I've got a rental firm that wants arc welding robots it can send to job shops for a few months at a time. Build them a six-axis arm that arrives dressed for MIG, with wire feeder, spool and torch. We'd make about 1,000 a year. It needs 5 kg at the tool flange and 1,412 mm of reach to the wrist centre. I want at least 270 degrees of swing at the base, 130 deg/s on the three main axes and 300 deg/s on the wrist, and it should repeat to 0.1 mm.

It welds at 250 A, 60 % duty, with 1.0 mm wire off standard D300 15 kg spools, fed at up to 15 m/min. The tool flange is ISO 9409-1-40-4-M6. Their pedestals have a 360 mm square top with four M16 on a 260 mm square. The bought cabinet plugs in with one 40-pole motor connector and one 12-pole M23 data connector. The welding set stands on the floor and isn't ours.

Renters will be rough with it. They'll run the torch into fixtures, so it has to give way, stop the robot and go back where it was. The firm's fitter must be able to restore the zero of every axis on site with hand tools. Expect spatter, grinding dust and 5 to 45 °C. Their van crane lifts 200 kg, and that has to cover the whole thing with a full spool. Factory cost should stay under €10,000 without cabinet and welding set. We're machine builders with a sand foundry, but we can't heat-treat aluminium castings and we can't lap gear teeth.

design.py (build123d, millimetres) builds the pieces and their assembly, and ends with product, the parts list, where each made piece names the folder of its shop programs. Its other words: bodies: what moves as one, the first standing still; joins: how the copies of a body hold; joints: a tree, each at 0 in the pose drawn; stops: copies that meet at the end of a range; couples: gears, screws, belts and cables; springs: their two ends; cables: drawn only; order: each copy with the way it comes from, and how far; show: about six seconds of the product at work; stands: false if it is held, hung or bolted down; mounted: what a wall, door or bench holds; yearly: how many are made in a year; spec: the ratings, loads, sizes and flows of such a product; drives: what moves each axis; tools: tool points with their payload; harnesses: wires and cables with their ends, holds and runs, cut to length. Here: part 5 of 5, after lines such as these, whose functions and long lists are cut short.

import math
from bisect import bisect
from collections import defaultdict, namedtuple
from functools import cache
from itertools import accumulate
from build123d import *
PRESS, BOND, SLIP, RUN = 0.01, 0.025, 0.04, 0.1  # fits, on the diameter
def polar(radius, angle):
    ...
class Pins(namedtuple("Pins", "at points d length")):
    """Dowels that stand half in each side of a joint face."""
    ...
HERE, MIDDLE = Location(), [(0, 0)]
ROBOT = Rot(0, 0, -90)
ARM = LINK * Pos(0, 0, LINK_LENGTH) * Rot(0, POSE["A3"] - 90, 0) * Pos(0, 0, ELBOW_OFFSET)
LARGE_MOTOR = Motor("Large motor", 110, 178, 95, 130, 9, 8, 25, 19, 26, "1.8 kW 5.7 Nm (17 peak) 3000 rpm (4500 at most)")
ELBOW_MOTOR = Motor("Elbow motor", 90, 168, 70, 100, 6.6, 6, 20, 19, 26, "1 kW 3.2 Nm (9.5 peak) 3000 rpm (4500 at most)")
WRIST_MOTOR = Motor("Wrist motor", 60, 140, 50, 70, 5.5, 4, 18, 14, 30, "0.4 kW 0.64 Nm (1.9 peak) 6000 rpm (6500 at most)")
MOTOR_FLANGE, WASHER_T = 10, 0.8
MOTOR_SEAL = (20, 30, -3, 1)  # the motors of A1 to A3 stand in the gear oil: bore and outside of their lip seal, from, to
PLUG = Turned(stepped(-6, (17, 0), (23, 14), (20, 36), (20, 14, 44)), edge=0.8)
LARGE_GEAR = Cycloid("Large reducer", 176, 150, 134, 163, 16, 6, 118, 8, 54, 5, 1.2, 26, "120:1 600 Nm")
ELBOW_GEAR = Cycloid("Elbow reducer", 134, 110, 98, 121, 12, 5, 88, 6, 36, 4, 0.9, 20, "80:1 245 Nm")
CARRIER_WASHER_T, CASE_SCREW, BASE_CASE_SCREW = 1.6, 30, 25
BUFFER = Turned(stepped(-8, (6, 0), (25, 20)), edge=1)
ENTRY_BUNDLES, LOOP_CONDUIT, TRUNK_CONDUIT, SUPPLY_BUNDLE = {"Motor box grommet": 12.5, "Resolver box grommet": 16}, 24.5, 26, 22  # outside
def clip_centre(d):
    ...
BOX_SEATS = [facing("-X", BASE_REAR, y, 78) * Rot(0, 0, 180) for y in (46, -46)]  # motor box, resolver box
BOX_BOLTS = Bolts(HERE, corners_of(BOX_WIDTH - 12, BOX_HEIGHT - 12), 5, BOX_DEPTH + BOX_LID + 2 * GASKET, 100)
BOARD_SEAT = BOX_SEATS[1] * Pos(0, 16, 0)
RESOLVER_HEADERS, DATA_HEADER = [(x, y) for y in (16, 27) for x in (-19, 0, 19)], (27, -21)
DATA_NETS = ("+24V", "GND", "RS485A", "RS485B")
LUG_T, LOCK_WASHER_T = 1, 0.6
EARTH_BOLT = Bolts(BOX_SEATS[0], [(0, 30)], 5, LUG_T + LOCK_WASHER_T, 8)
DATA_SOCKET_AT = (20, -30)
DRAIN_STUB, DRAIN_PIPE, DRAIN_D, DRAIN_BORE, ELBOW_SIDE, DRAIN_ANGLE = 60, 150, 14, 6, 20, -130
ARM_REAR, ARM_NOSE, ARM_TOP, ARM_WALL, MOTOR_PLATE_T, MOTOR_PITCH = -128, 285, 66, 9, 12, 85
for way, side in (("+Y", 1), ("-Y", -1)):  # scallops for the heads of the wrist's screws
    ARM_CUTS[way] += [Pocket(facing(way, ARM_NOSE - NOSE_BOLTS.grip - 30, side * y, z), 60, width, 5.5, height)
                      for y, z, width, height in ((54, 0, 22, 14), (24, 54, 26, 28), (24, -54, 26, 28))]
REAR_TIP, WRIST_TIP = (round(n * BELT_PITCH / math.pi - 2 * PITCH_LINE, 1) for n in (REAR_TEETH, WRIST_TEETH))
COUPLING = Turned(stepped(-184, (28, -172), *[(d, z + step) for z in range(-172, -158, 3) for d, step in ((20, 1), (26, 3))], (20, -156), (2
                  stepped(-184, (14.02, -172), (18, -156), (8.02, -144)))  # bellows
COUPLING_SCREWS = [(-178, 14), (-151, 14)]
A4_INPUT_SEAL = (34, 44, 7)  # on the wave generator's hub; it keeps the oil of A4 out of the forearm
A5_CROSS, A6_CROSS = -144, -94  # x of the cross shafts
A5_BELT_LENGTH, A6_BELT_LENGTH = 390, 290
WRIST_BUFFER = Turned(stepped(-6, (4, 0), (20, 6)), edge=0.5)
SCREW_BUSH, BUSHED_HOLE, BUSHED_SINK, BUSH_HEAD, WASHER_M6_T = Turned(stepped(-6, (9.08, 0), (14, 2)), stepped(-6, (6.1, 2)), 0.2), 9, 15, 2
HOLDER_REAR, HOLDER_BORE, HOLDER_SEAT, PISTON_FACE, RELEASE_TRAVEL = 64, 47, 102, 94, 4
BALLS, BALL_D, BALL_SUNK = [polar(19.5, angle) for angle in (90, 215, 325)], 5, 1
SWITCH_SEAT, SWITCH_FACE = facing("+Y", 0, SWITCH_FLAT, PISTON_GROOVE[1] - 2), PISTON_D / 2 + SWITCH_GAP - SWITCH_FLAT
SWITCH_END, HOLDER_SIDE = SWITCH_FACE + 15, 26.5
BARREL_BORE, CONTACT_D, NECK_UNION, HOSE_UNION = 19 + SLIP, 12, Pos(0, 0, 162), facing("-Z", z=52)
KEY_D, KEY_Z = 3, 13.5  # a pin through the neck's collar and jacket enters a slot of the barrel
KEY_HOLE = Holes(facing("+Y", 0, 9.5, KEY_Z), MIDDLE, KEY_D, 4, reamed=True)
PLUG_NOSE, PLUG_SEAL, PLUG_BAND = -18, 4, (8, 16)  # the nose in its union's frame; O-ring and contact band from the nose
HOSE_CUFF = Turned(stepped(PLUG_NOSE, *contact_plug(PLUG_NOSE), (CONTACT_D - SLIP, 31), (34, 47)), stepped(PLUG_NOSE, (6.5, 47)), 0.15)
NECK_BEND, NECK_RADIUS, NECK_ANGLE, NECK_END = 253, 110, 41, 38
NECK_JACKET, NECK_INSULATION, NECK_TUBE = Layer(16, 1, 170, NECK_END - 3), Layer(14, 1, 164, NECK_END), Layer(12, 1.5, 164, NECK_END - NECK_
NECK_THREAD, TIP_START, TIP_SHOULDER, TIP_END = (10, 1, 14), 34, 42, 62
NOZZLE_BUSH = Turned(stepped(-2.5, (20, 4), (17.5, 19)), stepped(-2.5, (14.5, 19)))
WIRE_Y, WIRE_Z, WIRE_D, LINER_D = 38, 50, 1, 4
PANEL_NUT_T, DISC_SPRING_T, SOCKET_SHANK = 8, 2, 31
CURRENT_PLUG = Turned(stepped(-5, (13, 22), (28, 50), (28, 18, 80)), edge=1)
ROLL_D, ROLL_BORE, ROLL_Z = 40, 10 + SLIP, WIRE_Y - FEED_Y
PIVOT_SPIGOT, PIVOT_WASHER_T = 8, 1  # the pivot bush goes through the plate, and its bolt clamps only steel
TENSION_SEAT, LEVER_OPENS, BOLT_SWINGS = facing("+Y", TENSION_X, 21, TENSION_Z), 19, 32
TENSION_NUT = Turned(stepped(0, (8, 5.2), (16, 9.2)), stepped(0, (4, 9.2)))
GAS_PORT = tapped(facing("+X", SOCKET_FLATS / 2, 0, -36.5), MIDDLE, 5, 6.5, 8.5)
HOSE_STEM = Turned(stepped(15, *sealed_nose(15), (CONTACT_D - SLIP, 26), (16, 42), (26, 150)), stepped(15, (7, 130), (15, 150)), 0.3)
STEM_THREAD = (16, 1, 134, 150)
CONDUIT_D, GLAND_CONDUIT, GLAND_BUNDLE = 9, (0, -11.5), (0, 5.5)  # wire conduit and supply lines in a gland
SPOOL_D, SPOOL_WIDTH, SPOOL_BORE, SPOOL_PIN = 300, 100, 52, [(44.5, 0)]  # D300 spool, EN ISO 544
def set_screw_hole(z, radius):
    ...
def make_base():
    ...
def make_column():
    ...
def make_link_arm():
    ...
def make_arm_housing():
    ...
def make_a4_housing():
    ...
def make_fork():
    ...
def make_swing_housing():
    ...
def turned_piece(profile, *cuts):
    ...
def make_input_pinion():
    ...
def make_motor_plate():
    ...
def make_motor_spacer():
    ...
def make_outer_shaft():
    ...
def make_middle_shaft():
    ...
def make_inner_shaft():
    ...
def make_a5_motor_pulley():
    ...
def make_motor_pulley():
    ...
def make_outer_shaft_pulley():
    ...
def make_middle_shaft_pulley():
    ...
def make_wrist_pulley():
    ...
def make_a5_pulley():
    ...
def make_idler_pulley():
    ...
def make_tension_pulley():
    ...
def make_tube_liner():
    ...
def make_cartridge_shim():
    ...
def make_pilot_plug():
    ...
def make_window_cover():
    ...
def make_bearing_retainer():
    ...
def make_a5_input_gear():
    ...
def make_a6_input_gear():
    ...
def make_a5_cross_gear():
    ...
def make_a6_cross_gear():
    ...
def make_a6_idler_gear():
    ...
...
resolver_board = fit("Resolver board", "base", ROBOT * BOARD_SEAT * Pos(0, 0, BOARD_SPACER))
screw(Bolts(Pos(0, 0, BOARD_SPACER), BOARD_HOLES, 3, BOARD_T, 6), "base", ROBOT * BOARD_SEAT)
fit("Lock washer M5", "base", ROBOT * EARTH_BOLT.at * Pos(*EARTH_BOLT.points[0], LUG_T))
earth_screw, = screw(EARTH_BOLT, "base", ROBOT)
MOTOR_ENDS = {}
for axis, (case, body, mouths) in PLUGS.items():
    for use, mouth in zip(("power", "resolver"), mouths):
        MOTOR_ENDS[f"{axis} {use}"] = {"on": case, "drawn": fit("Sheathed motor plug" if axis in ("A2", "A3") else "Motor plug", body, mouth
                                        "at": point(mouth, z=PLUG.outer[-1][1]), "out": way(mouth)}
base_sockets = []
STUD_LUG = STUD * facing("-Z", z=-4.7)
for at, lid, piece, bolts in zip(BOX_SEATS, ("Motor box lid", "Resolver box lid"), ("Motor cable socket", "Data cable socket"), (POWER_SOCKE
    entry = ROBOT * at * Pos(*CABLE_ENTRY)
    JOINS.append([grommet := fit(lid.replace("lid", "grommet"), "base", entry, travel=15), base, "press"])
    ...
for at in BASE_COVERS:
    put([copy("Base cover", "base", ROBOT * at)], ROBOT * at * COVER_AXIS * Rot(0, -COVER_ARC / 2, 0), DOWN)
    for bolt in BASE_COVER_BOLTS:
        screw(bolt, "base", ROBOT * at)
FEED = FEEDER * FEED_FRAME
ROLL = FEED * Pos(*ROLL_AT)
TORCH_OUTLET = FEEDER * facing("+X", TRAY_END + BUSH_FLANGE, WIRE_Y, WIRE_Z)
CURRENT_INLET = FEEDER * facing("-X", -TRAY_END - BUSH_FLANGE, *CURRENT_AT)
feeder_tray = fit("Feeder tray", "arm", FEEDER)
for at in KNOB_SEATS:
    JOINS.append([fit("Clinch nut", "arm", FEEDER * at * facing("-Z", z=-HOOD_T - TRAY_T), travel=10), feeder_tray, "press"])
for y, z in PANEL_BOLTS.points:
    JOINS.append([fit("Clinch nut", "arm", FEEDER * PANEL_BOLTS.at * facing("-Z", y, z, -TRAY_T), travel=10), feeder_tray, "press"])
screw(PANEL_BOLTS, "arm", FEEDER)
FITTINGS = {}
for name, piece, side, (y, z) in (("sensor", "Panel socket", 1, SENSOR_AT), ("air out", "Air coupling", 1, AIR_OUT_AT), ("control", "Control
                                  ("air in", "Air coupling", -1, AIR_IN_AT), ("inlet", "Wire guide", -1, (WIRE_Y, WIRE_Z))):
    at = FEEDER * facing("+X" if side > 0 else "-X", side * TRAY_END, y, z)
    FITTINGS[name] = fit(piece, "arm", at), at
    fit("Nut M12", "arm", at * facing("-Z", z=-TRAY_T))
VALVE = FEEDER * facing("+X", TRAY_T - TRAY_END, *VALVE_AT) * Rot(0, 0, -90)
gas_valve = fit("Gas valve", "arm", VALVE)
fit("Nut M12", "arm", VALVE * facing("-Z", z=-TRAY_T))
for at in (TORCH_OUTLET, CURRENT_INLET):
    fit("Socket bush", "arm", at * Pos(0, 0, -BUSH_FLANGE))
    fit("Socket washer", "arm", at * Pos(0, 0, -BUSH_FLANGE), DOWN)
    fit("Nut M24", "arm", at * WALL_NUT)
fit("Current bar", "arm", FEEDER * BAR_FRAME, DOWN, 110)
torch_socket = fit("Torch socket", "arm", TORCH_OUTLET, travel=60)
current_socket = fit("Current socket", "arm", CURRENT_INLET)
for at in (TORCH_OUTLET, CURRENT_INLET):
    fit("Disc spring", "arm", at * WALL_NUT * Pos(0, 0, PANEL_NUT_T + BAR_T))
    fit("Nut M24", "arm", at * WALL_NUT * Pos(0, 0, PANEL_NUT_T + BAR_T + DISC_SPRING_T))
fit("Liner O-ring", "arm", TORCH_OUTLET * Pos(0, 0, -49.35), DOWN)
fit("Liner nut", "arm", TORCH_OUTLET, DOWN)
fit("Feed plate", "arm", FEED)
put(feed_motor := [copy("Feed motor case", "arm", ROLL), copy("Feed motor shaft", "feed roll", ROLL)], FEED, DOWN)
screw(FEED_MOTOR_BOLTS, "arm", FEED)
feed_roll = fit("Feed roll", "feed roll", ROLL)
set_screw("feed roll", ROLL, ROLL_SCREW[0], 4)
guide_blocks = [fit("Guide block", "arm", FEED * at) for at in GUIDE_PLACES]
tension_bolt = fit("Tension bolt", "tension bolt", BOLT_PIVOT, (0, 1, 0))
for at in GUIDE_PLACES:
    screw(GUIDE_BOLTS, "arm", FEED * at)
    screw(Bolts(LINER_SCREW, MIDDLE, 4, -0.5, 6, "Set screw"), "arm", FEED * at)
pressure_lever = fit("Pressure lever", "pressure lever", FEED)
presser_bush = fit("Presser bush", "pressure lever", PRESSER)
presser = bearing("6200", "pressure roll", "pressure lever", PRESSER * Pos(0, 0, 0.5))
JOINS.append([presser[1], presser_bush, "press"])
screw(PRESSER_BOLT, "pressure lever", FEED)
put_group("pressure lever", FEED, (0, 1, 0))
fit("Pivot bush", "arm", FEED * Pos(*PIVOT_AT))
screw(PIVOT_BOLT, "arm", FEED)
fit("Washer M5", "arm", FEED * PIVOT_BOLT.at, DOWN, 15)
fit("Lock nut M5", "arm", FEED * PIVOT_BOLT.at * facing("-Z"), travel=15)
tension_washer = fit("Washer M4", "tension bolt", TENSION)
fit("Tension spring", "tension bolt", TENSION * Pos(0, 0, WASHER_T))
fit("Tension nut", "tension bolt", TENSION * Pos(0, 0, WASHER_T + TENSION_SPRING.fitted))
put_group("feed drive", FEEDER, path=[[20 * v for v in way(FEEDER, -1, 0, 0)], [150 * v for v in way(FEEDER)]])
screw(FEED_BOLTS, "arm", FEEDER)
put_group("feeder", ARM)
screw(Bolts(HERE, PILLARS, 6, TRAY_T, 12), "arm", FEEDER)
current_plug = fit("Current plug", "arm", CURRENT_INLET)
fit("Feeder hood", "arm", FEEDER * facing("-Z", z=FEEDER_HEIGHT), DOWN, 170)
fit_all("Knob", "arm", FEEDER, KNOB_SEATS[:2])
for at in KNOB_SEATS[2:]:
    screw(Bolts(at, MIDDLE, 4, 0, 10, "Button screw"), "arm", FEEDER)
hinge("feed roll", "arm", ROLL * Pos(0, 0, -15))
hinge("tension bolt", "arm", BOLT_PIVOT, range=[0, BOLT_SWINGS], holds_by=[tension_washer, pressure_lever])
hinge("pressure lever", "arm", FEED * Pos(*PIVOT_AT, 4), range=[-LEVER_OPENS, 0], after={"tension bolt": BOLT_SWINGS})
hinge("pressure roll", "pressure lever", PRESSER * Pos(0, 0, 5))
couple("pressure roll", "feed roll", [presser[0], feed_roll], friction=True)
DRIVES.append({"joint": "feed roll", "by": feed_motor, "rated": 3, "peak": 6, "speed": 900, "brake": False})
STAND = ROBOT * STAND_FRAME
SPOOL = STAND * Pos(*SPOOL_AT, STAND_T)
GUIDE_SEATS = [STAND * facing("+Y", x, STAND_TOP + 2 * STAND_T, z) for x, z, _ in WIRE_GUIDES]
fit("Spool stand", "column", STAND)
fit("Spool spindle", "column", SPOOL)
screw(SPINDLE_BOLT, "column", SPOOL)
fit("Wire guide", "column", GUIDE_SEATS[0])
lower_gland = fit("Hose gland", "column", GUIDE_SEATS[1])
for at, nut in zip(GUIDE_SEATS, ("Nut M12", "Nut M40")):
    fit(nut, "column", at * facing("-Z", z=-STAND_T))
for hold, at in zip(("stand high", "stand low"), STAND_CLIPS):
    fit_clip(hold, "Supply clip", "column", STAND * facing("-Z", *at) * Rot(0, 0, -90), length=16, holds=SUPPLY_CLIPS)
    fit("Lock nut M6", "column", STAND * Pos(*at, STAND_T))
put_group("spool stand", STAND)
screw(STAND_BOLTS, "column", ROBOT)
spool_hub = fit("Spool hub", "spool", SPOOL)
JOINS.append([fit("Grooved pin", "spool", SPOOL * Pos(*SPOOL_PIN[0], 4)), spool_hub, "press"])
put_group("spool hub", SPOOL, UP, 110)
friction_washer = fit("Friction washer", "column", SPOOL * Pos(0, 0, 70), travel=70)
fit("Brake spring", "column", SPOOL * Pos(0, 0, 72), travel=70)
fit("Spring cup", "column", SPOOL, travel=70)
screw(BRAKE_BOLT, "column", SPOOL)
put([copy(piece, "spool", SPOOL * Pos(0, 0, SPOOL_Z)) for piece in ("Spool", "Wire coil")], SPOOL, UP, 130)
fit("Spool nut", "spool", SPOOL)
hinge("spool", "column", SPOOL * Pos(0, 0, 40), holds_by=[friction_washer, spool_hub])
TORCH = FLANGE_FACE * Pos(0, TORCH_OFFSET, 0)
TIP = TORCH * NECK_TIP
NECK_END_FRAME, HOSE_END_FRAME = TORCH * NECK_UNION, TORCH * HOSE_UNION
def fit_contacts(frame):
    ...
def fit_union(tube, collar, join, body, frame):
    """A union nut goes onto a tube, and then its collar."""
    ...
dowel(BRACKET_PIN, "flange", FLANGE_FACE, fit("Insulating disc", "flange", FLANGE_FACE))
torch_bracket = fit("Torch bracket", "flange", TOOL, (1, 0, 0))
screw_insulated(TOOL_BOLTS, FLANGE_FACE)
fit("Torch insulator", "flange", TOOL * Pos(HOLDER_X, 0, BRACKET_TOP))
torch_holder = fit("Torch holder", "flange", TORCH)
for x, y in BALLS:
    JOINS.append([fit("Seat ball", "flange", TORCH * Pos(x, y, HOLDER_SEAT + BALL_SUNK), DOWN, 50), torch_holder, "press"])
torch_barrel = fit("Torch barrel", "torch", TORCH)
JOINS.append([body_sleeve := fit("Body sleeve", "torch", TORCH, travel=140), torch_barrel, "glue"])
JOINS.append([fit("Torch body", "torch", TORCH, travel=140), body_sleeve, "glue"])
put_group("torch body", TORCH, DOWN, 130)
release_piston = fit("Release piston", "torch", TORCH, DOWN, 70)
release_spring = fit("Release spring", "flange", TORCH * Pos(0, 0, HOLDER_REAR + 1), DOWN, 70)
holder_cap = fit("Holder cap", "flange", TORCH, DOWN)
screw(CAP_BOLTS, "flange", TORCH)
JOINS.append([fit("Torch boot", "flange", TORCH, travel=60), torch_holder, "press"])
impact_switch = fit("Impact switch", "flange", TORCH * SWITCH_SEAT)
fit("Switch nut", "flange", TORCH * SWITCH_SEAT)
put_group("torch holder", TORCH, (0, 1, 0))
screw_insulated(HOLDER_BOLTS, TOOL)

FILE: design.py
JOINTS.append({"name": "torch release", "type": "slide", "on": "flange", "moves": "torch", "at": point(TORCH, z=PISTON_FACE - 10), "axis": way(TORCH), "range": [-RELEASE_TRAVEL, 0]})
start_group()
start_group()
swan_neck = fit("Swan neck", "torch", TORCH)
JOINS.append([fit("Neck plug", "torch", NECK_END_FRAME, DOWN), swan_neck, "braze"])
JOINS.append([fit("Neck head", "torch", TIP), swan_neck, "braze"])
put_group("brazed conductor", TORCH)
fit("Neck insulation", "torch", TORCH, along=swan_neck)
start_group()
neck_jacket = fit("Neck jacket", "torch", TORCH)
JOINS.append([neck_collar := fit("Neck collar", "torch", NECK_END_FRAME, DOWN), neck_jacket, "braze"])
dowel(Pins(KEY_HOLE.at * Pos(0, 0, -0.45), MIDDLE, KEY_D, 4), "torch", NECK_END_FRAME, neck_collar)
fit("Union nut", "torch", NECK_END_FRAME, UP, 220)
put_group("straight jacket", TORCH, UP, 220)  # both tubes are still straight, and are bent as one after this step
fit_contacts(NECK_END_FRAME)
JOINS.append([fit("Neck sleeve", "torch", TORCH, along=neck_jacket), neck_jacket, "glue"])
for piece in ("Gas diffuser", "Contact tip"):
    fit(piece, "torch", TIP, travel=70)
start_group()
gas_nozzle = fit("Gas nozzle", "torch", TIP)
nozzle_bush = fit("Nozzle bush", "torch", TIP, DOWN)
JOINS += [[gas_nozzle, nozzle_bush, "crimp"], [fit("Nozzle seat", "torch", TIP, DOWN), nozzle_bush, "crimp"]]
put_group("nozzle", TIP, UP, 80)
put_group("torch neck", TORCH)
start_group()
torch_cuff = fit("Torch hose cuff", "torch", HOSE_END_FRAME)
fit_union(torch_cuff, "Hose collar", "glue", "torch", HOSE_END_FRAME)
fit_contacts(HOSE_END_FRAME)
put_group("hose end at the torch", TORCH, DOWN, 40)
start_group()
start_group()
hose_stem = fit("Hose stem", "arm", TORCH_OUTLET)
fit_union(hose_stem, "Union collar", "braze", "arm", TORCH_OUTLET * Pos(0, 0, 9))
put_group("brazed stem", TORCH_OUTLET)
fit("Plug O-ring", "arm", TORCH_OUTLET * Pos(0, 0, HOSE_STEM.outer[0][1] + PLUG_SEAL), DOWN)
JOINS.append([fit("Hose boot", "arm", TORCH_OUTLET, travel=160), hose_stem, "press"])  # it is folded back while the nut is tightened
feeder_cuff = fit("Feeder hose cuff", "arm", TORCH_OUTLET * Pos(0, 0, STEM_THREAD[3]))
put_group("hose end at the feeder", TORCH_OUTLET)

# ---------------------------------------------------------------- wiring and welding lines

def resolver_nets(k):
    return "EXC_P", "EXC_N", f"SIN{k}_P", f"SIN{k}_N", f"COS{k}_P", f"COS{k}_N", "SCREEN"


def breakout(frame, at, heading):
    return {"at": point(frame, *at), "along": way(frame, *heading)}


def wire_end(on, by, frame, at, heading, **more):
    return {"on": on, "by": by, "at": point(frame, *at), "out": way(frame, *heading), **more}


def sleeved(*via):
    return {"via": list(via), "cover": "sleeve"}


def jacketed(*via):
    """A motor's branch: adhesive-lined heat-shrink makes a round jacket, on which the plug's gland grips and seals."""
    return {"via": list(via), "cover": "shrink"}


def rolling_loop(side):
    """The way of a bundle round the pedestal and back, in a U that rolls as A1 turns."""
    return [point(ROBOT, *polar(116, side * angle), z) for angle, z in ((95, 32), (55, 34), (16, 108), (55, 180), (98, 183))]


# Supplies and drivers stand in the control cabinet and the welding set, which are not part of the arm.
#   400 V three-phase from six servo drivers: A1 and A2 3.5 A (10 A peak), A3 2 A (6 A), A4 to A6 0.9 A (3 A); motor cable socket, U V W PE each
#   24 V from the brake driver: A1 to A3 0.7 A, A4 to A6 0.4 A; motor cable socket, one pair each. The stop button cuts drivers and brakes.
#   24 V 0.25 A for the resolver board, which makes 12 V, 5 V and 3.3 V; data cable socket, with RS-485. It feeds the resolvers 7 V at 10 kHz, 30 mA each.
#   One screened cable runs to each resolver; the screens' drain wires reach the earthed base through the board's spacers.
#   24 V from the welding set: feed motor 2.5 A and its tachogenerator, gas valve 0.25 A, impact switch in the torch holder; control socket of the feeder
#   Welding current, 250 A at 60 % duty: current socket, current bar, torch socket, torch hose, torch body, neck plug, neck, diffuser, contact tip
#   Fuses and motor protection stand with the supplies; the board has a fuse of its own. Base, motor box and each motor have an earth wire.
#   Current, gas, air and control come up the back of the spool stand, and run with the wire conduit in one hose from its shelf to the feeder bracket.
MOTOR_AMPS = {"A1": 3.5, "A2": 3.5, "A3": 2, "A4": 0.9, "A5": 0.9, "A6": 0.9}
LID_FACES = [ROBOT * at * Pos(0, 0, BOX_BOLTS.grip) for at in BOX_SEATS]
ARM_WIRES = [[net, f"board.{pin}", f"data.{pin}", f"0.14 mm2 {colour}", 0.25] for pin, (net, colour) in enumerate(zip(DATA_NETS, ("red", "black", "green", "yellow")), 1)]
ARM_WIRES += [["PE", f"{stud} at the socket.1", f"{stud}.1", "1.5 mm2 green-yellow"] for stud in ("earth", "box earth")]
SWITCH_CORES = [["CRASH1", "1", "1", "white", 0.05], ["CRASH2", "2", "2", "grey", 0.05]]
RESOLVER_CABLES = []
for k, (axis, amps) in enumerate(MOTOR_AMPS.items(), 1):
    size, brake = f"{1 if amps > 3 else 0.75} mm2 PTFE flex 600 V", 0.7 if amps > 1 else 0.4
    cores = [(f"U{k}", f"{size} brown", amps), (f"V{k}", f"{size} black", amps), (f"W{k}", f"{size} grey", amps), ("PE", f"{size} green-yellow", 0),
             (f"BRAKE{k}+", "0.5 mm2 PTFE flex 600 V red", brake), (f"BRAKE{k}-", "0.5 mm2 PTFE flex 600 V blue", brake)]
    ARM_WIRES += [[net, f"motors.{6 * k - 6 + pin}", f"{axis} power.{pin}", kind, load] for pin, (net, kind, load) in enumerate(cores, 1)]
    RESOLVER_CABLES.append({"kind": "7x0.14 screened robot cable, three twisted pairs and a drain wire", "d": 5, "from": f"header {k}", "to": f"{axis} resolver", "cores": [
        [net, str(pin), str(pin), colour, 0.05] for pin, (net, colour) in enumerate(zip(resolver_nets(k), ("white", "brown", "green", "yellow", "grey", "pink", "black")), 1)]})

# Each supply line: its cable, where it lies in the hose's upper gland, its end at the feeder, and its free length between them
SUPPLY_LINES = {
    "Welding cable": ({"kind": "welding cable H01N2-D 35", "d": 12}, (-8, -7), wire_end(current_socket, "mould", CURRENT_INLET, (0, 0, CURRENT_PLUG.outer[-1][1]), UP, drawn=current_plug), 175),
    "Control cable": ({"kind": "8x0.5 robot cable", "d": 7.6, "amps": 2.5}, (-11, 5), wire_end(FITTINGS["control"][0], "push-pull 8", FITTINGS["control"][1], (0, 0, 14), UP), 230),
    "Gas supply": ({"kind": "PU hose", "d": 6}, (-3, 12), wire_end(gas_valve, "fitting", VALVE, (0, 0, -14), DOWN), 260),
    "Air supply": ({"kind": "PU hose", "d": 6}, (8, -9), wire_end(FITTINGS["air in"][0], "fitting", FITTINGS["air in"][1], (0, 0, 32), UP), 220)}

HARNESSES = [{
    "name": "Arm", "after": MOTOR_ENDS["A6 resolver"]["drawn"],
    "ends": {**MOTOR_ENDS, **{f"header {k}": {"board": resolver_board, "ref": f"J{k}", "keyed": f"marked A{k}"} for k in range(1, 7)},
             "board": {"board": resolver_board, "ref": "J7"},
             "data": wire_end(base_sockets[1], "solder", LID_FACES[1], (*DATA_SOCKET_AT, -10), DOWN, pitch=3),
             "motors": wire_end(base_sockets[0], "ferrule", LID_FACES[0], (0, 0, -12), DOWN,
                                pins={str(k + 1): point(LID_FACES[0], 4.5 * (k % 6 - 2.5), 7 * (k // 6 - 2.5), -12) for k in range(36)}),
             **{f"{stud} at the socket": wire_end(base_sockets[0], "ferrule", LID_FACES[0], (x, -36, -12), DOWN) for stud, x in (("earth", 12), ("box earth", -12))},
             "earth": wire_end(earth_screw, "ring M5", ROBOT * EARTH_BOLT.at, (*EARTH_BOLT.points[0], 0), (0, -1, 0), row=way(ROBOT * EARTH_BOLT.at)),
             "box earth": {"on": box_stud, "by": "ring M5", "at": point(STUD_LUG), "out": list(DOWN), "row": way(STUD_LUG)}},
    "holds": {**CLIPS,
              "motor branch": breakout(ROBOT, (-104, 14, 275), UP), "resolver branch": breakout(ROBOT, (-104, -14, 275), UP),
              "column resolvers": breakout(ROBOT, (-98, 35, 360), (0.2, 0.8, 0.5)), "trunk": breakout(ROBOT, (-115, -135, 318), (0, -1, -0.15)),
              "wrist motors": breakout(ARM, (-405, 42, -5), (0.5, 0.25, -1)), "elbow motor": breakout(ARM, (-140, 120, -190), (0.8, 0.2, -0.55))},
    "runs": [["motors", 130, "motor box"], ["earth", 150, "earth at the socket"], ["box earth", 120, "box earth at the socket"], {"via": ["board", 125, "data"], "cover": "twisted"},
             *[[f"header {k}", 150 if k < 4 else 170, point(ROBOT * BOARD_SEAT, x / 2, y / 2 - 31, 58 if k < 4 else 67), "resolver box"] for k, (x, y) in enumerate(RESOLVER_HEADERS, 1)],
             *[run for use, name, side, bore in (("motor", "left", 1, 16), ("resolver", "right", -1, 18)) for run in (
                 sleeved(f"{use} box", 95, f"floor {name}"), sleeved(f"column {name}", 138, f"{use} branch"),
                 {"via": [f"floor {name}", 590, *rolling_loop(side), f"column {name}"], "cover": f"conduit {bore}"})],
             sleeved("motor branch", 172, "trunk"), sleeved("resolver branch", 148, "trunk"), sleeved("resolver branch", 104, "column resolvers"),
             jacketed("motor branch", 255, point(ROBOT, -70, 130, 360), "A1 power"), ["column resolvers", 235, point(ROBOT, -60, 140, 425), "A1 resolver"],
             jacketed("motor branch", 385, point(ROBOT, -60, 100, 310), point(ROBOT, 80, 120, 270), "A2 power"),
             ["column resolvers", 430, point(ROBOT, -55, 110, 350), point(ROBOT, 50, 135, 280), point(ROBOT, 140, 160, 240), "A2 resolver"],
             {"via": ["trunk", 158, "shoulder", 840, point(ROBOT, 115, -245, 176), point(ROBOT, 232, -243, 330), point(ROBOT, 150, -241, 517), "link low", 56,
                      "link high", 798, point(ARM, 45, -250, -160), point(ARM, -20, -265, 25), point(ARM, -190, -240, 170),
                      "elbow", 240, point(ARM, -450, -150, 160), "bracket", 148, "wrist motors"], "cover": "conduit 19"},
             *[jacketed("wrist motors", length, f"{axis} power") for axis, length in (("A4", 207), ("A5", 168), ("A6", 116))],
             *[["wrist motors", length, f"{axis} resolver"] for axis, length in (("A4", 226), ("A5", 160), ("A6", 130))],
             jacketed("wrist motors", 345, "elbow motor", 175, "A3 power"), ["elbow motor", 185, "A3 resolver"]],
    "wires": ARM_WIRES, "cables": RESOLVER_CABLES}, {
    "name": "Feeder", "after": "@feeder",
    "ends": {**{name: wire_end(FITTINGS[name][0], "solder", FITTINGS[name][1], (0, 0, -12), DOWN, pitch=2.2) for name in ("control", "sensor")},
             "motor": wire_end(feed_motor[0], "lead", ROLL, (0, 26, -105), (0, 1, 0), pitch=4), "valve": wire_end(gas_valve, "lead", VALVE, (0, 30, 31), UP, pitch=4)},
    "holds": {"split": breakout(FEEDER, (-100, -55, 90), (1, 0, 0))},
    "runs": [sleeved("control", 60, "split", 198, "motor"), sleeved("split", 75, "valve"), sleeved("split", 270, "sensor")],
    "wires": [["FEED+", "control.1", "motor.1", "0.75 mm2 red", 2.5], ["FEED-", "control.2", "motor.2", "0.75 mm2 black", 2.5],
              ["TACHO+", "control.7", "motor.3", "0.25 mm2 yellow", 0.01], ["TACHO-", "control.8", "motor.4", "0.25 mm2 green", 0.01],
              ["GAS", "control.3", "valve.1", "0.25 mm2 brown", 0.25], ["0V", "control.4", "valve.2", "0.25 mm2 blue", 0.25],
              ["CRASH1", "control.5", "sensor.1", "0.25 mm2 white", 0.05], ["CRASH2", "control.6", "sensor.2", "0.25 mm2 grey", 0.05]]}, {
    "name": "Blow-out air", "after": "@feeder",  # passes through to a coupling that this torch leaves shut
    "ends": {name: wire_end(FITTINGS[name][0], "fitting", FITTINGS[name][1], (0, 0, -12), DOWN) for name in ("air in", "air out")},
    "runs": [["air in", 365, point(FEEDER, -30, 10, 95), "air out"]],
    "cables": [{"kind": "PU hose", "d": 6, "from": "air in", "to": "air out"}]}, {
    "name": "Gas", "after": "@feeder",
    "ends": {"valve": wire_end(gas_valve, "fitting", VALVE, (0, 0, 44), UP), "socket": wire_end(torch_socket, "fitting", TORCH_OUTLET * GAS_PORT.at, (0, 0, 0), UP)},
    "runs": [["valve", 355, point(FEEDER, -40, 10, 36), point(FEEDER, 80, 85, 48), "socket"]],
    "cables": [{"kind": "PU hose", "d": 6, "from": "valve", "to": "socket"}]}, {
    "name": "Switch lead at the feeder",
    "ends": {"plug": wire_end(FITTINGS["sensor"][0], "M12 6", FITTINGS["sensor"][1], (0, 0, 14), UP), "hose": wire_end(feeder_cuff, "mould", TORCH_OUTLET, (-17, 0, 156), (-0.7, 0, 0.7))},
    "runs": [["plug", 290, point(ARM, 320, -50, 187), point(ARM, 400, -25, 160), "hose"]],
    "cables": [{"kind": "2x0.25 cable", "d": 4.5, "from": "plug", "to": "hose", "cores": SWITCH_CORES}]}, {
    "name": "Switch lead at the torch",
    "ends": {"hose": wire_end(torch_cuff, "mould", TORCH, (0, 17, 15), (0, 1, 0)), "holder": wire_end(impact_switch, "mould", TORCH * SWITCH_SEAT, (0, 0, SWITCH_END), UP)},
    "runs": [["hose", 98, point(TORCH, 0, 57, 44), "holder"]],
    "cables": [{"kind": "2x0.14 cable", "d": 3.5, "from": "hose", "to": "holder", "cores": SWITCH_CORES}]}, *[{
    "name": name, "ends": {"hose": wire_end(upper_gland, "mould", LINE_SUPPORT, (*at, -14), DOWN), "feeder": end},
    "runs": [["hose", length, "feeder"]], "cables": [{**cable, "from": "hose", "to": "feeder"}]} for name, (cable, at, end, length) in SUPPLY_LINES.items()], {
    "name": "Supply lines at the stand",  # they go on to the welding set in a loop on the floor, which is their slack for A1
    "ends": {"hose": wire_end(lower_gland, "mould", GUIDE_SEATS[1], (*GLAND_BUNDLE, -14), DOWN),
             "welding set": {"by": "open", "body": "column", "at": point(STAND, 400, 190, -clip_centre(SUPPLY_BUNDLE)[2]), "out": way(STAND, -1, 0, 0)}},
    "holds": SUPPLY_CLIPS,
    "runs": [sleeved("hose", 250, point(STAND, 168, 620, 16), point(STAND, 158, 560, -16), "stand high", 192, "stand low", 325, "welding set")],
    "cables": [{**cable, "from": "hose", "to": "welding set"} for cable, *_ in SUPPLY_LINES.values()]}]


def through(body, frame, at, heading):
    return [body, point(frame, *at), way(frame, *heading)]


# The torch hose and the wire conduit are push cables: the welding wire slides in their liners, from the spool to the contact tip.
# The conduit shares the hose of 36 with the four supply lines. A gland grips each end of it, and its bow behind the elbow is the slack for the arm's reach
# The torch hose also carries current, gas and the switch's two cores. It lies outside the wrist, so that with a torch on, a program
# uses about half a turn of A4 and A6 each way; the ranges are those of the bare arm
LINER_GAP, STICK_OUT = 12, 15
CABLES = [
    {"d": 32, "finish": "black rubber", "through": [
        through("arm", TORCH_OUTLET, (0, 0, 166), UP), through("arm", ARM, (420, 58, 180), (1, 0, 0.45)), through("arm", ARM, (520, 52, 270), (1, -0.1, 1)),
        through("arm", ARM, (625, 36, 332), (1, -0.15, 0)), through("arm", ARM, (705, 14, 262), (0.4, -0.15, -1)), through("arm", ARM, (745, -2, 112), (0.35, -0.1, -1)),
        through("torch", TORCH, (0, 0, 5), UP)]},
    {"d": 36, "finish": "black rubber", "through": [
        through("arm", LINE_SUPPORT, (0, 0, 30), UP), through("arm", ARM, (-640, 15, 95), (-1, -0.4, -0.5)), through("arm", ARM, (-810, -120, -200), (0.1, -0.1, -1)),
        through("column", ROBOT, (-730, -105, 480), (1, 0.5, 0)), through("column", ROBOT, (-475, 40, 680), (0.3, 0.15, 1)),
        through("column", ROBOT, (-255, 165, 885), (1, 0.5, 0)), through("column", GUIDE_SEATS[1], (0, 0, 30), DOWN)]},
    {"d": CONDUIT_D, "finish": "light grey plastic", "through": [through("arm", FITTINGS["inlet"][1], (0, 0, 36), UP), *[through("arm", UPPER_GLAND, (*GLAND_CONDUIT, z), UP) for z in (-14, 30)]]},
    {"d": WIRE_D, "finish": "steel", "through": [through("column", SPOOL, (141, 0, 41), (0, 1, 0)), through("column", GUIDE_SEATS[1], (*GLAND_CONDUIT, -14), UP)]},
    {"d": CONDUIT_D, "finish": "light grey plastic", "through": [through("column", GUIDE_SEATS[1], (*GLAND_CONDUIT, z), UP) for z in (-14, 30)]},
    {"d": LINER_D - RUN, "finish": "red plastic", "through": [through("arm", FITTINGS["inlet"][1], (0, 0, 0), DOWN), through("arm", FEED, (LINER_GAP, 0, ROLL_Z), (-1, 0, 0))]},
    {"d": WIRE_D, "finish": "steel", "through": [through("arm", FEED, (x, 0, ROLL_Z), (-1, 0, 0)) for x in (LINER_GAP, -LINER_GAP)]},
    {"d": LINER_D - RUN, "finish": "red plastic", "through": [through("arm", FEED, (-LINER_GAP, 0, ROLL_Z), (-1, 0, 0)), through("arm", TORCH_OUTLET, (0, 0, 166), UP)]},
    {"d": LINER_D - RUN, "finish": "steel", "through": [*[through("torch", TORCH, (0, 0, z), UP) for z in (5, NECK_BEND)],
                                                        *[through("torch", TIP, (0, 0, z), UP) for z in (-NECK_END, TIP_START)]]},
    {"d": WIRE_D, "finish": "steel", "through": [through("torch", TIP, (0, 0, TIP_START), UP), through("torch", TIP, (0, 0, TIP_END + STICK_OUT), UP)]}]

if __name__ == "__main__":
    assembly = Compound(children=[
        *copies("Base", make_base()),  # Base
        *copies("Column", make_column()),  # Column
        *copies("Link arm", make_link_arm()),  # Link arm
        *copies("Arm housing", make_arm_housing()),  # Arm housing
        *copies("A4 housing", make_a4_housing()),  # A4 housing
        *copies("Fork", make_fork()),  # Fork
        *copies("Swing housing", make_swing_housing()),  # Swing housing
        *copies("Motor plate", make_motor_plate()),  # Motor plate
        *copies("Wrist cover", make_wrist_cover()),  # Wrist cover
        *copies("Motor box lid", make_motor_box_lid()),  # Motor box lid
        *copies("Resolver box lid", make_resolver_box_lid()),  # Resolver box lid
        *copies("Feeder tray", make_feeder_tray()),  # Feeder tray
        *copies("Junction box", make_junction_box()),  # Junction box
        *copies("Motor box", make_motor_box()),  # Motor box
        *copies("Motor spacer", make_motor_spacer()),  # Motor spacer
        *copies("Motor pulley", make_motor_pulley()),  # Motor pulley
        *copies("Outer shaft pulley", make_outer_shaft_pulley()),  # Outer shaft pulley
        *copies("Middle shaft pulley", make_middle_shaft_pulley()),  # Middle shaft pulley
        *copies("Wrist pulley", make_wrist_pulley()),  # Wrist pulley
        *copies("A5 pulley", make_a5_pulley()),  # A5 pulley
        *copies("Torch bracket", make_torch_bracket()),  # Torch bracket
        *copies("Torch holder", make_torch_holder()),  # Torch holder
        *copies("Gauge holder", make_gauge_holder()),  # Gauge holder
        *copies("Input pinion", make_input_pinion()),  # Input pinion
        *copies("A5 input gear", make_a5_input_gear()),  # A5 input gear
        *copies("A6 input gear", make_a6_input_gear()),  # A6 input gear
        *copies("A5 cross gear", make_a5_cross_gear()),  # A5 cross gear

        *copies("A6 cross gear", make_a6_cross_gear()),  # A6 cross gear
        *copies("A6 idler gear", make_a6_idler_gear()),  # A6 idler gear
        *copies("A6 output gear", make_a6_output_gear()),  # A6 output gear
        *copies("Outer shaft", make_outer_shaft()),  # Outer shaft
        *copies("Middle shaft", make_middle_shaft()),  # Middle shaft
        *copies("Inner shaft", make_inner_shaft()),  # Inner shaft
        *copies("A5 shaft", make_a5_shaft()),  # A5 shaft
        *copies("Tool flange", make_tool_flange()),  # Tool flange
        *copies("Coupling", turned_piece(COUPLING, *[set_screw_hole(*at) for at in COUPLING_SCREWS])),  # Coupling
        *copies("Bearing cartridge", make_bearing_cartridge()),  # Bearing cartridge
        *copies("Pulley spacer", make_pulley_spacer()),  # Pulley spacer
        *copies("Pivot bush", make_pivot_bush()),  # Pivot bush
        *copies("Presser bush", make_presser_bush()),  # Presser bush
        *copies("Spring cup", make_spring_cup()),  # Spring cup
        *copies("Eccentric bush", make_eccentric_bush()),  # Eccentric bush
        *copies("Tensioner post", make_tensioner_post()),  # Tensioner post
        *copies("Zeroing cartridge", make_zeroing_cartridge()),  # Zeroing cartridge
        *copies("Harness post", make_harness_post()),  # Harness post
        *copies("Spool spindle", make_spool_spindle()),  # Spool spindle
        *copies("Feed roll", make_feed_roll()),  # Feed roll
        *copies("Stop block", make_stop_block()),  # Stop block
        *copies("Bearing retainer", make_bearing_retainer()),  # Bearing retainer
        *copies("Pulley rim", make_pulley_rim()),  # Pulley rim
        *copies("Pressure lever", make_pressure_lever()),  # Pressure lever
        *copies("Feeder bracket", make_feeder_bracket()),  # Feeder bracket
        *copies("Spool stand", make_spool_stand()),  # Spool stand
        *copies("Feeder hood", make_feeder_hood()),  # Feeder hood
        *copies("Tension spring", make_tension_spring()),  # Tension spring
        *copies("Brake spring", make_brake_spring()),  # Brake spring
        *copies("Tube liner", make_tube_liner()),  # Tube liner
        *copies("Tension pulley", make_tension_pulley()),  # Tension pulley
        *copies("Cartridge shim", make_cartridge_shim()),  # Cartridge shim
        *copies("Spool hub", make_spool_hub()),  # Spool hub
        *copies("Spool nut", make_spool_nut()),  # Spool nut
        *copies("Wire guide", make_wire_guide()),  # Wire guide
        *copies("Insulating disc", make_insulating_disc()),  # Insulating disc
        *copies("Torch insulator", make_torch_insulator()),  # Torch insulator
        *copies("Feed plate", make_feed_plate()),  # Feed plate
        *copies("Neck sleeve", make_neck_sleeve()),  # Neck sleeve
        *copies("Body sleeve", make_body_sleeve()),  # Body sleeve
        *copies("Socket bush", make_socket_bush()),  # Socket bush
        *copies("Socket washer", make_socket_washer()),  # Socket washer
        *copies("Nozzle bush", turned_piece(NOZZLE_BUSH)),  # Nozzle bush
        *copies("Guide block", make_guide_block()),  # Guide block
        *copies("Union collar", make_union_collar()),  # Union collar
        *copies("Hose stem", make_hose_stem()),  # Hose stem
        *copies("Torch body", make_torch_body()),  # Torch body
        *copies("Torch socket", make_torch_socket()),  # Torch socket
        *copies("Union nut", make_union_nut()),  # Union nut
        *copies("Gas diffuser", make_gas_diffuser()),  # Gas diffuser
        *copies("Contact tip", make_contact_tip()),  # Contact tip
        *copies("Swan neck", make_swan_neck()),  # Swan neck
        *copies("Gas nozzle", make_gas_nozzle()),  # Gas nozzle
        *copies("Current bar", make_current_bar()),  # Current bar
        *copies("Box gasket", make_box_gasket()),  # Box gasket
        *copies("Wrist gasket", make_wrist_gasket()),  # Wrist gasket
        *copies("Torch boot", make_torch_boot()),  # Torch boot
        *copies("Hose boot", make_hose_boot()),  # Hose boot
        *copies("Resolver board", make_resolver_board()),  # Resolver board
        *copies("Pilot plug", make_pilot_plug()),  # Pilot plug
        *copies("Window cover", make_window_cover()),  # Window cover
        *copies("Rating plate", make_rating_plate()),  # Rating plate
        *copies("A5 motor pulley", make_a5_motor_pulley()),  # A5 motor pulley
        *copies("Idler pulley", make_idler_pulley()),  # Idler pulley
        *copies("Holder cap", make_holder_cap()),  # Holder cap
        *copies("Gauge block", make_gauge_block()),  # Gauge block
        *copies("Release piston", make_release_piston()),  # Release piston
        *copies("Short gauge pin", make_short_gauge_pin()),  # Short gauge pin
        *copies("Long gauge pin", make_long_gauge_pin()),  # Long gauge pin
        *copies("Waist stop", make_waist_stop()),  # Waist stop
        *copies("Base cover", make_base_cover()),  # Base cover
        *copies("Gauge spring", make_gauge_spring()),  # Gauge spring
        *copies("Release spring", make_release_spring()),  # Release spring
        *copies("Screw bush", make_screw_bush()),  # Screw bush
        *copies("Hose collar", make_hose_collar()),  # Hose collar
        *copies("Nozzle seat", make_nozzle_seat()),  # Nozzle seat
        *copies("Liner nut", make_liner_nut()),  # Liner nut
        *copies("Neck jacket", make_neck_jacket()),  # Neck jacket
        *copies("Neck collar", make_neck_collar()),  # Neck collar
        *copies("Neck head", make_neck_head()),  # Neck head
        *copies("Neck plug", make_neck_plug()),  # Neck plug
        *copies("Torch barrel", make_torch_barrel()),  # Torch barrel
        *copies("Large motor case", make_motor_case(LARGE_MOTOR)),  # Large motor case
        *copies("Large motor stator", make_motor_stator(LARGE_MOTOR)),  # Large motor stator
        *copies("Large motor rotor", make_motor_rotor(LARGE_MOTOR)),  # Large motor rotor
        *copies("Large motor brake", make_motor_brake(LARGE_MOTOR)),  # Large motor brake
        *copies("Large motor resolver", make_motor_resolver(LARGE_MOTOR)),  # Large motor resolver
        *copies("Large motor bearing", make_motor_bearing(LARGE_MOTOR)),  # Large motor bearing
        *copies("Large motor seal", make_ring(*MOTOR_SEAL)),  # Large motor seal
        *copies("Large motor O-ring", make_o_ring(LARGE_MOTOR.spigot, 2)),  # Large motor O-ring
        *copies("Elbow motor case", make_motor_case(ELBOW_MOTOR)),  # Elbow motor case
        *copies("Elbow motor stator", make_motor_stator(ELBOW_MOTOR)),  # Elbow motor stator
        *copies("Elbow motor rotor", make_motor_rotor(ELBOW_MOTOR)),  # Elbow motor rotor
        *copies("Elbow motor brake", make_motor_brake(ELBOW_MOTOR)),  # Elbow motor brake
        *copies("Elbow motor resolver", make_motor_resolver(ELBOW_MOTOR)),  # Elbow motor resolver
        *copies("Elbow motor bearing", make_motor_bearing(ELBOW_MOTOR)),  # Elbow motor bearing
        *copies("Elbow motor seal", make_ring(*MOTOR_SEAL)),  # Elbow motor seal
        *copies("Elbow motor O-ring", make_o_ring(ELBOW_MOTOR.spigot, 2)),  # Elbow motor O-ring
        *copies("Wrist motor case", make_motor_case(WRIST_MOTOR)),  # Wrist motor case
        *copies("Wrist motor stator", make_motor_stator(WRIST_MOTOR)),  # Wrist motor stator
        *copies("Wrist motor rotor", make_motor_rotor(WRIST_MOTOR)),  # Wrist motor rotor
        *copies("Wrist motor brake", make_motor_brake(WRIST_MOTOR)),  # Wrist motor brake
        *copies("Wrist motor resolver", make_motor_resolver(WRIST_MOTOR)),  # Wrist motor resolver
        *copies("Wrist motor bearing", make_motor_bearing(WRIST_MOTOR)),  # Wrist motor bearing
        *copies("Large reducer case", make_reducer_case(LARGE_GEAR)),  # Large reducer case
        *copies("Large reducer carrier", make_reducer_carrier(LARGE_GEAR)),  # Large reducer carrier
        *copies("Large reducer crank", make_reducer_crank(LARGE_GEAR)),  # Large reducer crank
        *copies("Large reducer disc", make_reducer_disc(LARGE_GEAR)),  # Large reducer disc
        *copies("Large reducer bearing", make_ring(LARGE_GEAR.carrier - 10 + SLIP, LARGE_GEAR.carrier + 6, 0, 9)),  # Large reducer bearing
        *copies("Large reducer seal", make_ring(LARGE_GEAR.carrier - 0.8, LARGE_GEAR.carrier + 6, -18.5, -12.5)),  # Large reducer seal
        *copies("Elbow reducer case", make_reducer_case(ELBOW_GEAR)),  # Elbow reducer case
        *copies("Elbow reducer carrier", make_reducer_carrier(ELBOW_GEAR)),  # Elbow reducer carrier
        *copies("Elbow reducer crank", make_reducer_crank(ELBOW_GEAR)),  # Elbow reducer crank
        *copies("Elbow reducer disc", make_reducer_disc(ELBOW_GEAR)),  # Elbow reducer disc
        *copies("Elbow reducer bearing", make_ring(ELBOW_GEAR.carrier - 10 + SLIP, ELBOW_GEAR.carrier + 6, 0, 9)),  # Elbow reducer bearing
        *copies("Elbow reducer seal", make_ring(ELBOW_GEAR.carrier - 0.8, ELBOW_GEAR.carrier + 6, -18.5, -12.5)),  # Elbow reducer seal
        *copies("A4 circular spline", make_a4_circular_spline()),  # A4 circular spline
        *copies("A4 flexspline", make_a4_flexspline()),  # A4 flexspline
        *copies("A4 wave generator", make_a4_wave_generator()),  # A4 wave generator
        *copies("A4 crossed rollers", make_ring(84 - SLIP, 92 - SLIP, 14, 24)),  # A4 crossed rollers
        *copies("A5 circular spline", make_wrist_circular_spline()),  # A5 circular spline
        *copies("A5 flexspline", make_wrist_flexspline()),  # A5 flexspline
        *copies("A5 wave generator", make_wrist_wave_generator()),  # A5 wave generator
        *copies("A5 crossed rollers", make_ring(50, 60, -2, 5)),  # A5 crossed rollers
        *copies("A6 circular spline", make_wrist_circular_spline()),  # A6 circular spline
        *copies("A6 flexspline", make_wrist_flexspline()),  # A6 flexspline
        *copies("A6 wave generator", make_wrist_wave_generator()),  # A6 wave generator
        *copies("A6 crossed rollers", make_ring(50, 60, -2, 5)),  # A6 crossed rollers
        *copies("Bearing 6805 inner ring", make_bearing_ring("6805", "inner")),  # Bearing 6805 inner ring
        *copies("Bearing 6805 outer ring", make_bearing_ring("6805", "outer")),  # Bearing 6805 outer ring
        *copies("Bearing 6807 inner ring", make_bearing_ring("6807", "inner")),  # Bearing 6807 inner ring
        *copies("Bearing 6807 outer ring", make_bearing_ring("6807", "outer")),  # Bearing 6807 outer ring
        *copies("Bearing 6803 inner ring", make_bearing_ring("6803", "inner")),  # Bearing 6803 inner ring
        *copies("Bearing 6803 outer ring", make_bearing_ring("6803", "outer")),  # Bearing 6803 outer ring
        *copies("Bearing 6802 inner ring", make_bearing_ring("6802", "inner")),  # Bearing 6802 inner ring
        *copies("Bearing 6802 outer ring", make_bearing_ring("6802", "outer")),  # Bearing 6802 outer ring
        *copies("Bearing 6801 inner ring", make_bearing_ring("6801", "inner")),  # Bearing 6801 inner ring
        *copies("Bearing 6801 outer ring", make_bearing_ring("6801", "outer")),  # Bearing 6801 outer ring
        *copies("Bearing 688 inner ring", make_bearing_ring("688", "inner")),  # Bearing 688 inner ring
        *copies("Bearing 688 outer ring", make_bearing_ring("688", "outer")),  # Bearing 688 outer ring
        *copies("Bearing MR128 inner ring", make_bearing_ring("MR128", "inner")),  # Bearing MR128 inner ring
        *copies("Bearing MR128 outer ring", make_bearing_ring("MR128", "outer")),  # Bearing MR128 outer ring
        *copies("Bearing 6200 inner ring", make_bearing_ring("6200", "inner")),  # Bearing 6200 inner ring
        *copies("Bearing 6200 outer ring", make_bearing_ring("6200", "outer")),  # Bearing 6200 outer ring
        *copies("Bearing 6702 inner ring", make_bearing_ring("6702", "inner")),  # Bearing 6702 inner ring
        *copies("Bearing 6702 outer ring", make_bearing_ring("6702", "outer")),  # Bearing 6702 outer ring
        *copies("Circlip 12", make_circlip(11.5, 14, 1)),  # Circlip 12
        *copies("Circlip 17", make_circlip(16.2, 21, 1)),  # Circlip 17
        *copies("Circlip 25", make_circlip(23.9, 28.3, 1.2)),  # Circlip 25
        *copies("Shaft seal", make_ring(17, 26, 0, 4)),  # Shaft seal
        *copies("A4 seal", make_ring(104, 116, 0, 6)),  # A4 seal
        *copies("Sealing cap", make_dowel(35, 6)),  # Sealing cap
        *copies("Rear belt", make_belt(REAR_TIP, MOTOR_PITCH)),  # Rear belt
        *copies("A5 belt", make_wrist_belt(-A5_CROSS, A5_BELT_LENGTH)),  # A5 belt
        *copies("A6 belt", make_wrist_belt(-A6_CROSS, A6_BELT_LENGTH)),  # A6 belt
        *copies("Stop buffer", turned_piece(BUFFER)),  # Stop buffer
        *copies("Wrist buffer", turned_piece(WRIST_BUFFER)),  # Wrist buffer
        *copies("Oil plug", make_oil_plug()),  # Oil plug
        *copies("Drain stub", make_oil_pipe(DRAIN_STUB)),  # Drain stub
        *copies("Drain elbow", make_drain_elbow()),  # Drain elbow
        *copies("Drain pipe", make_oil_pipe(DRAIN_PIPE)),  # Drain pipe
        *copies("Eye bolt", make_eye_bolt()),  # Eye bolt
        *copies("Loop clip", make_clip(LOOP_CONDUIT)),  # Loop clip
        *copies("Trunk clip", make_clip(TRUNK_CONDUIT)),  # Trunk clip
        *copies("Supply clip", make_clip(SUPPLY_BUNDLE)),  # Supply clip
        *copies("Board spacer", make_board_spacer()),  # Board spacer
        *copies("Motor cable socket", make_power_socket()),  # Motor cable socket
        *copies("Data cable socket", make_data_socket()),  # Data cable socket
        *copies("Motor plug", turned_piece(PLUG)),  # Motor plug
        *copies("Sheathed motor plug", turned_piece(PLUG)),  # Sheathed motor plug
        *copies("Grooved pin", make_dowel(8, 16)),  # Grooved pin
        *copies("Washer M4", make_ring(4.3, 9, 0, 0.8)),  # Washer M4
        *copies("Washer M5", make_ring(5.3, 10, 0, PIVOT_WASHER_T)),  # Washer M5
        *copies("Lock washer M5", make_ring(5.3, 10, 0, LOCK_WASHER_T)),  # Lock washer M5
        *copies("Nut M5", make_nut(5, 8, 4.7)),  # Nut M5
        *copies("Nut M6", make_nut(6, 10, 3)),  # Nut M6
        *copies("Lock nut M5", make_lock_nut(5, 8, 4.7, 6.2)),  # Lock nut M5
        *copies("Lock nut M6", make_lock_nut(6, 10, 5.2, 7)),  # Lock nut M6
        *copies("Lock nut M8", make_lock_nut(8, 13, 6.8, 9.2)),  # Lock nut M8
        *copies("Nut M12", make_nut(12, 18, 6)),  # Nut M12
        *copies("Nut M24", make_nut(24, 32, 8)),  # Nut M24
        *copies("Clinch nut", make_clinch_nut()),  # Clinch nut
        *copies("Friction washer", make_ring(13.5, 25, 0, 2)),  # Friction washer
        *copies("Panel socket", make_panel_fitting(18, 14, 8)),  # Panel socket
        *copies("Current socket", make_current_socket()),  # Current socket
        *copies("Current plug", turned_piece(CURRENT_PLUG)),  # Current plug
        *copies("Air coupling", make_panel_fitting(17, 32, 7)),  # Air coupling
        *copies("Gas valve", make_gas_valve()),  # Gas valve
        *copies("Feed motor case", make_feed_motor_case()),  # Feed motor case
        *copies("Feed motor shaft", make_feed_motor_shaft()),  # Feed motor shaft
        *copies("Insulating pillar", make_pillar()),  # Insulating pillar
        *copies("Knob", make_knob()),  # Knob
        *copies("Impact switch", make_impact_switch()),  # Impact switch
        *copies("Switch nut", make_nut(5, 8, 2.5)),  # Switch nut
        *copies("Torch hose cuff", turned_piece(HOSE_CUFF)),  # Torch hose cuff
        *copies("Feeder hose cuff", make_hose_cuff()),  # Feeder hose cuff
        *copies("Motor box grommet", make_entry_grommet(ENTRY_BUNDLES["Motor box grommet"])),  # Motor box grommet
        *copies("Resolver box grommet", make_entry_grommet(ENTRY_BUNDLES["Resolver box grommet"])),  # Resolver box grommet
        *copies("Spool", make_spool()),  # Spool
        *copies("Wire coil", make_ring(180, 280, 5, SPOOL_WIDTH - 5)),  # Wire coil
        *copies("Screw M6x12", make_screw(6, 12)),  # Screw M6x12
        *copies("Screw M6x25", make_screw(6, 25)),  # Screw M6x25
        *copies("Screw M8x35", make_screw(8, 35)),  # Screw M8x35
        *copies("Screw M5x35", make_screw(5, 35)),  # Screw M5x35
        *copies("Screw M8x25", make_screw(8, 25)),  # Screw M8x25
        *copies("Screw M5x22", make_screw(5, 22)),  # Screw M5x22
        *copies("Screw M6x30", make_screw(6, 30)),  # Screw M6x30
        *copies("Screw M6x30 captive", with_washer(make_screw(6, 30), 12, CARRIER_WASHER_T)),  # Screw M6x30 captive
        *copies("Screw M8x35 captive", with_washer(make_screw(8, 35), 16, CARRIER_WASHER_T)),  # Screw M8x35 captive
        *copies("Screw M6x20", make_screw(6, 20)),  # Screw M6x20
        *copies("Set screw M4x6", make_set_screw(4, 6)),  # Set screw M4x6
        *copies("Screw M4x10", make_screw(4, 10)),  # Screw M4x10
        *copies("Screw M4x18", make_screw(4, 18)),  # Screw M4x18
        *copies("Screw M4x18 captive", with_washer(make_screw(4, 18), 9, WASHER_T)),  # Screw M4x18 captive
        *copies("Button screw M4x10 captive", with_washer(make_button_screw(4, 10), 9, WASHER_T)),  # Button screw M4x10 captive
        *copies("Screw M4x70", make_screw(4, 70)),  # Screw M4x70
        *copies("Screw M3x10", make_screw(3, 10)),  # Screw M3x10
        *copies("Screw M3x12", make_screw(3, 12)),  # Screw M3x12
        *copies("Button screw M4x10", make_button_screw(4, 10)),  # Button screw M4x10
        *copies("Screw M3x8", make_screw(3, 8)),  # Screw M3x8
        *copies("Button screw M3x10", make_button_screw(3, 10)),  # Button screw M3x10
        *copies("Screw M4x16", make_screw(4, 16)),  # Screw M4x16
        *copies("Screw M5x20", make_screw(5, 20)),  # Screw M5x20
        *copies("Screw M6x16", make_screw(6, 16)),  # Screw M6x16
        *copies("Screw M8x16", make_screw(8, 16)),  # Screw M8x16
        *copies("Screw M3x6", make_screw(3, 6)),  # Screw M3x6
        *copies("Screw M5x8", make_screw(5, 8)),  # Screw M5x8
        *copies("Screw M5x16", make_screw(5, 16)),  # Screw M5x16
        *copies("Screw M4x8", make_screw(4, 8)),  # Screw M4x8
        *copies("Screw M5x100", make_screw(5, 100)),  # Screw M5x100
        *copies("Screw M4x12", make_screw(4, 12)),  # Screw M4x12
        *copies("Screw M4x35", make_screw(4, 35)),  # Screw M4x35
        *copies("Screw M5x30", make_screw(5, 30)),  # Screw M5x30
        *copies("Screw M10x20", make_screw(10, 20)),  # Screw M10x20
        *copies("Screw M8x20", make_screw(8, 20)),  # Screw M8x20
        *copies("Screw M6x70 captive", with_washer(make_screw(6, 70), 12, WASHER_M6_T)),  # Screw M6x70 captive
        *copies("A4 input bearing", make_ring(35, 47, *A4_BEARING)),  # A4 input bearing
        *copies("A4 unit seal", make_ring(*A4_UNIT_SEAL)),  # A4 unit seal
        *copies("A4 input seal", make_oil_seal(*A4_INPUT_SEAL)),  # A4 input seal
        *copies("Bearing 6903 inner ring", make_bearing_ring("6903", "inner")),  # Bearing 6903 inner ring
        *copies("Bearing 6903 outer ring", make_bearing_ring("6903", "outer")),  # Bearing 6903 outer ring
        *copies("Bearing 6903 open inner ring", make_bearing_ring("6903", "inner")),  # Bearing 6903 open inner ring
        *copies("Bearing 6903 open outer ring", make_bearing_ring("6903", "outer")),  # Bearing 6903 open outer ring
        *copies("Bearing 608 inner ring", make_bearing_ring("608", "inner")),  # Bearing 608 inner ring
        *copies("Bearing 608 outer ring", make_bearing_ring("608", "outer")),  # Bearing 608 outer ring
        *copies("Input gear seal", make_oil_seal(*OIL_SEALS["Input gear seal"])),  # Input gear seal
        *copies("Inner shaft seal", make_oil_seal(*OIL_SEALS["Inner shaft seal"])),  # Inner shaft seal
        *copies("Trunnion seal", make_oil_seal(*OIL_SEALS["Trunnion seal"])),  # Trunnion seal
        *copies("A5 shaft seal", make_oil_seal(*OIL_SEALS["A5 shaft seal"])),  # A5 shaft seal
        *copies("Gauge clip", make_circlip(2.3, 6, 0.6, 1.94)),  # Gauge clip
        *copies("Gauge cap", make_gauge_cap()),  # Gauge cap
        *copies("Gauge O-ring", make_o_ring(3.2, 1)),  # Gauge O-ring
        *copies("Plug O-ring", make_o_ring(9.5, 1.5)),  # Plug O-ring
        *copies("Liner O-ring", make_o_ring(3.7, 1.5)),  # Liner O-ring
        *copies("Contact band", make_circlip(11, CONTACT_D + RUN, PLUG_BAND[1] - PLUG_BAND[0])),  # Contact band
        *copies("Seat ball", make_ball(BALL_D)),  # Seat ball
        *copies("Neck insulation", neck_piece(NECK_INSULATION)),  # Neck insulation
        *copies("Disc spring", make_ring(24.4, 36, 0, DISC_SPRING_T)),  # Disc spring
        *copies("Tension bolt", make_tension_bolt()),  # Tension bolt
        *copies("Tension nut", turned_piece(TENSION_NUT)),  # Tension nut
        *copies("Waist buffer", make_waist_buffer()),  # Waist buffer
        *copies("Control socket", make_panel_fitting(18, 14, 7)),  # Control socket
        *copies("Hose gland", make_hose_gland()),  # Hose gland
        *copies("Nut M40", make_nut(40, 50, 7)),  # Nut M40
        *copies("Dowel 3x4", make_dowel(3, 4)),  # Dowel 3x4
        *copies("Dowel 6x16", make_dowel(6, 16)),  # Dowel 6x16
        *copies("Diamond pin 4x8", make_diamond_pin(4, 8)),  # Diamond pin 4x8
        *copies("Diamond pin 6x16", make_diamond_pin(6, 16)),  # Diamond pin 6x16
        *copies("Diamond pin 8x20", make_diamond_pin(8, 20)),  # Diamond pin 8x20
        *copies("Screw M3x25", make_screw(3, 25)),  # Screw M3x25
        *copies("Screw M3x30", make_screw(3, 30)),  # Screw M3x30
        *copies("Screw M10x35", make_screw(10, 35)),  # Screw M10x35
        *copies("Button screw M5x8", make_button_screw(5, 8)),  # Button screw M5x8
    ])

product = {
    "name": "Six-axis arc welding robot",
    "yearly": 1000,
    "pieces": PIECES,
    "bodies": BODIES,
    "joins": JOINS,
    "joints": JOINTS,
    "couples": COUPLES,
    "drives": DRIVES,
    "tools": [{"on": tool_flange, "at": point(FLANGE_FACE), "payload_kg": 5}],
    "stops": [{"joint": "pressure lever", "at": 0, "between": [presser[0], feed_roll]}, {"joint": "pressure lever", "at": -LEVER_OPENS, "between": [pressure_lever, guide_blocks[1]]},
              {"joint": "tension bolt", "at": 0, "between": [tension_bolt, pressure_lever]}, {"joint": "tension bolt", "at": BOLT_SWINGS, "between": [tension_bolt, guide_blocks[0]]},
              {"joint": "torch release", "at": 0, "between": [torch_barrel, torch_holder]}, {"joint": "torch release", "at": -RELEASE_TRAVEL, "between": [release_piston, holder_cap]}],
    "springs": [{"copy": release_spring, "from": ["flange", point(TORCH, z=HOLDER_REAR + 1)], "to": ["torch", point(TORCH, z=PISTON_FACE - 2)]}],
    "harnesses": HARNESSES,
    "cables": CABLES,
    "order": ORDER,
    "stands": False,
    "mounted": ["Base-1"],
    "show": [{"move": {"A1": -45, "A2": 35, "A3": -20, "A4": -30, "A5": 20, "A6": -40}, "seconds": 1.5},
             {"move": {"A1": 10, "A2": 50, "A3": -35, "A4": 10, "A5": 25, "A6": 25, "feed roll": 1440, "spool": 202}, "seconds": 3, "steady": True},
             {"move": {"A1": 35, "A2": 25, "A3": -90, "A4": 30, "A5": -20, "A6": 0}, "seconds": 1.2},
             {"move": {"A1": 0, "A2": 0, "A3": 0, "A4": 0, "A5": 0}, "seconds": 1.3}],
    "spec": {"grams": 127000 + 35000,  # the bare arm, and an estimate for feeder, stand, full spool and torch
             "mates": [[tool_flange, "PCD 40"]],
             "flows": [{"of": "shielding gas", "bar": 0.2, "in": point(TORCH, 2.6, 0, 10), "out": point(TIP, 5.5, 0, 58), "bore": 1.5}]}}
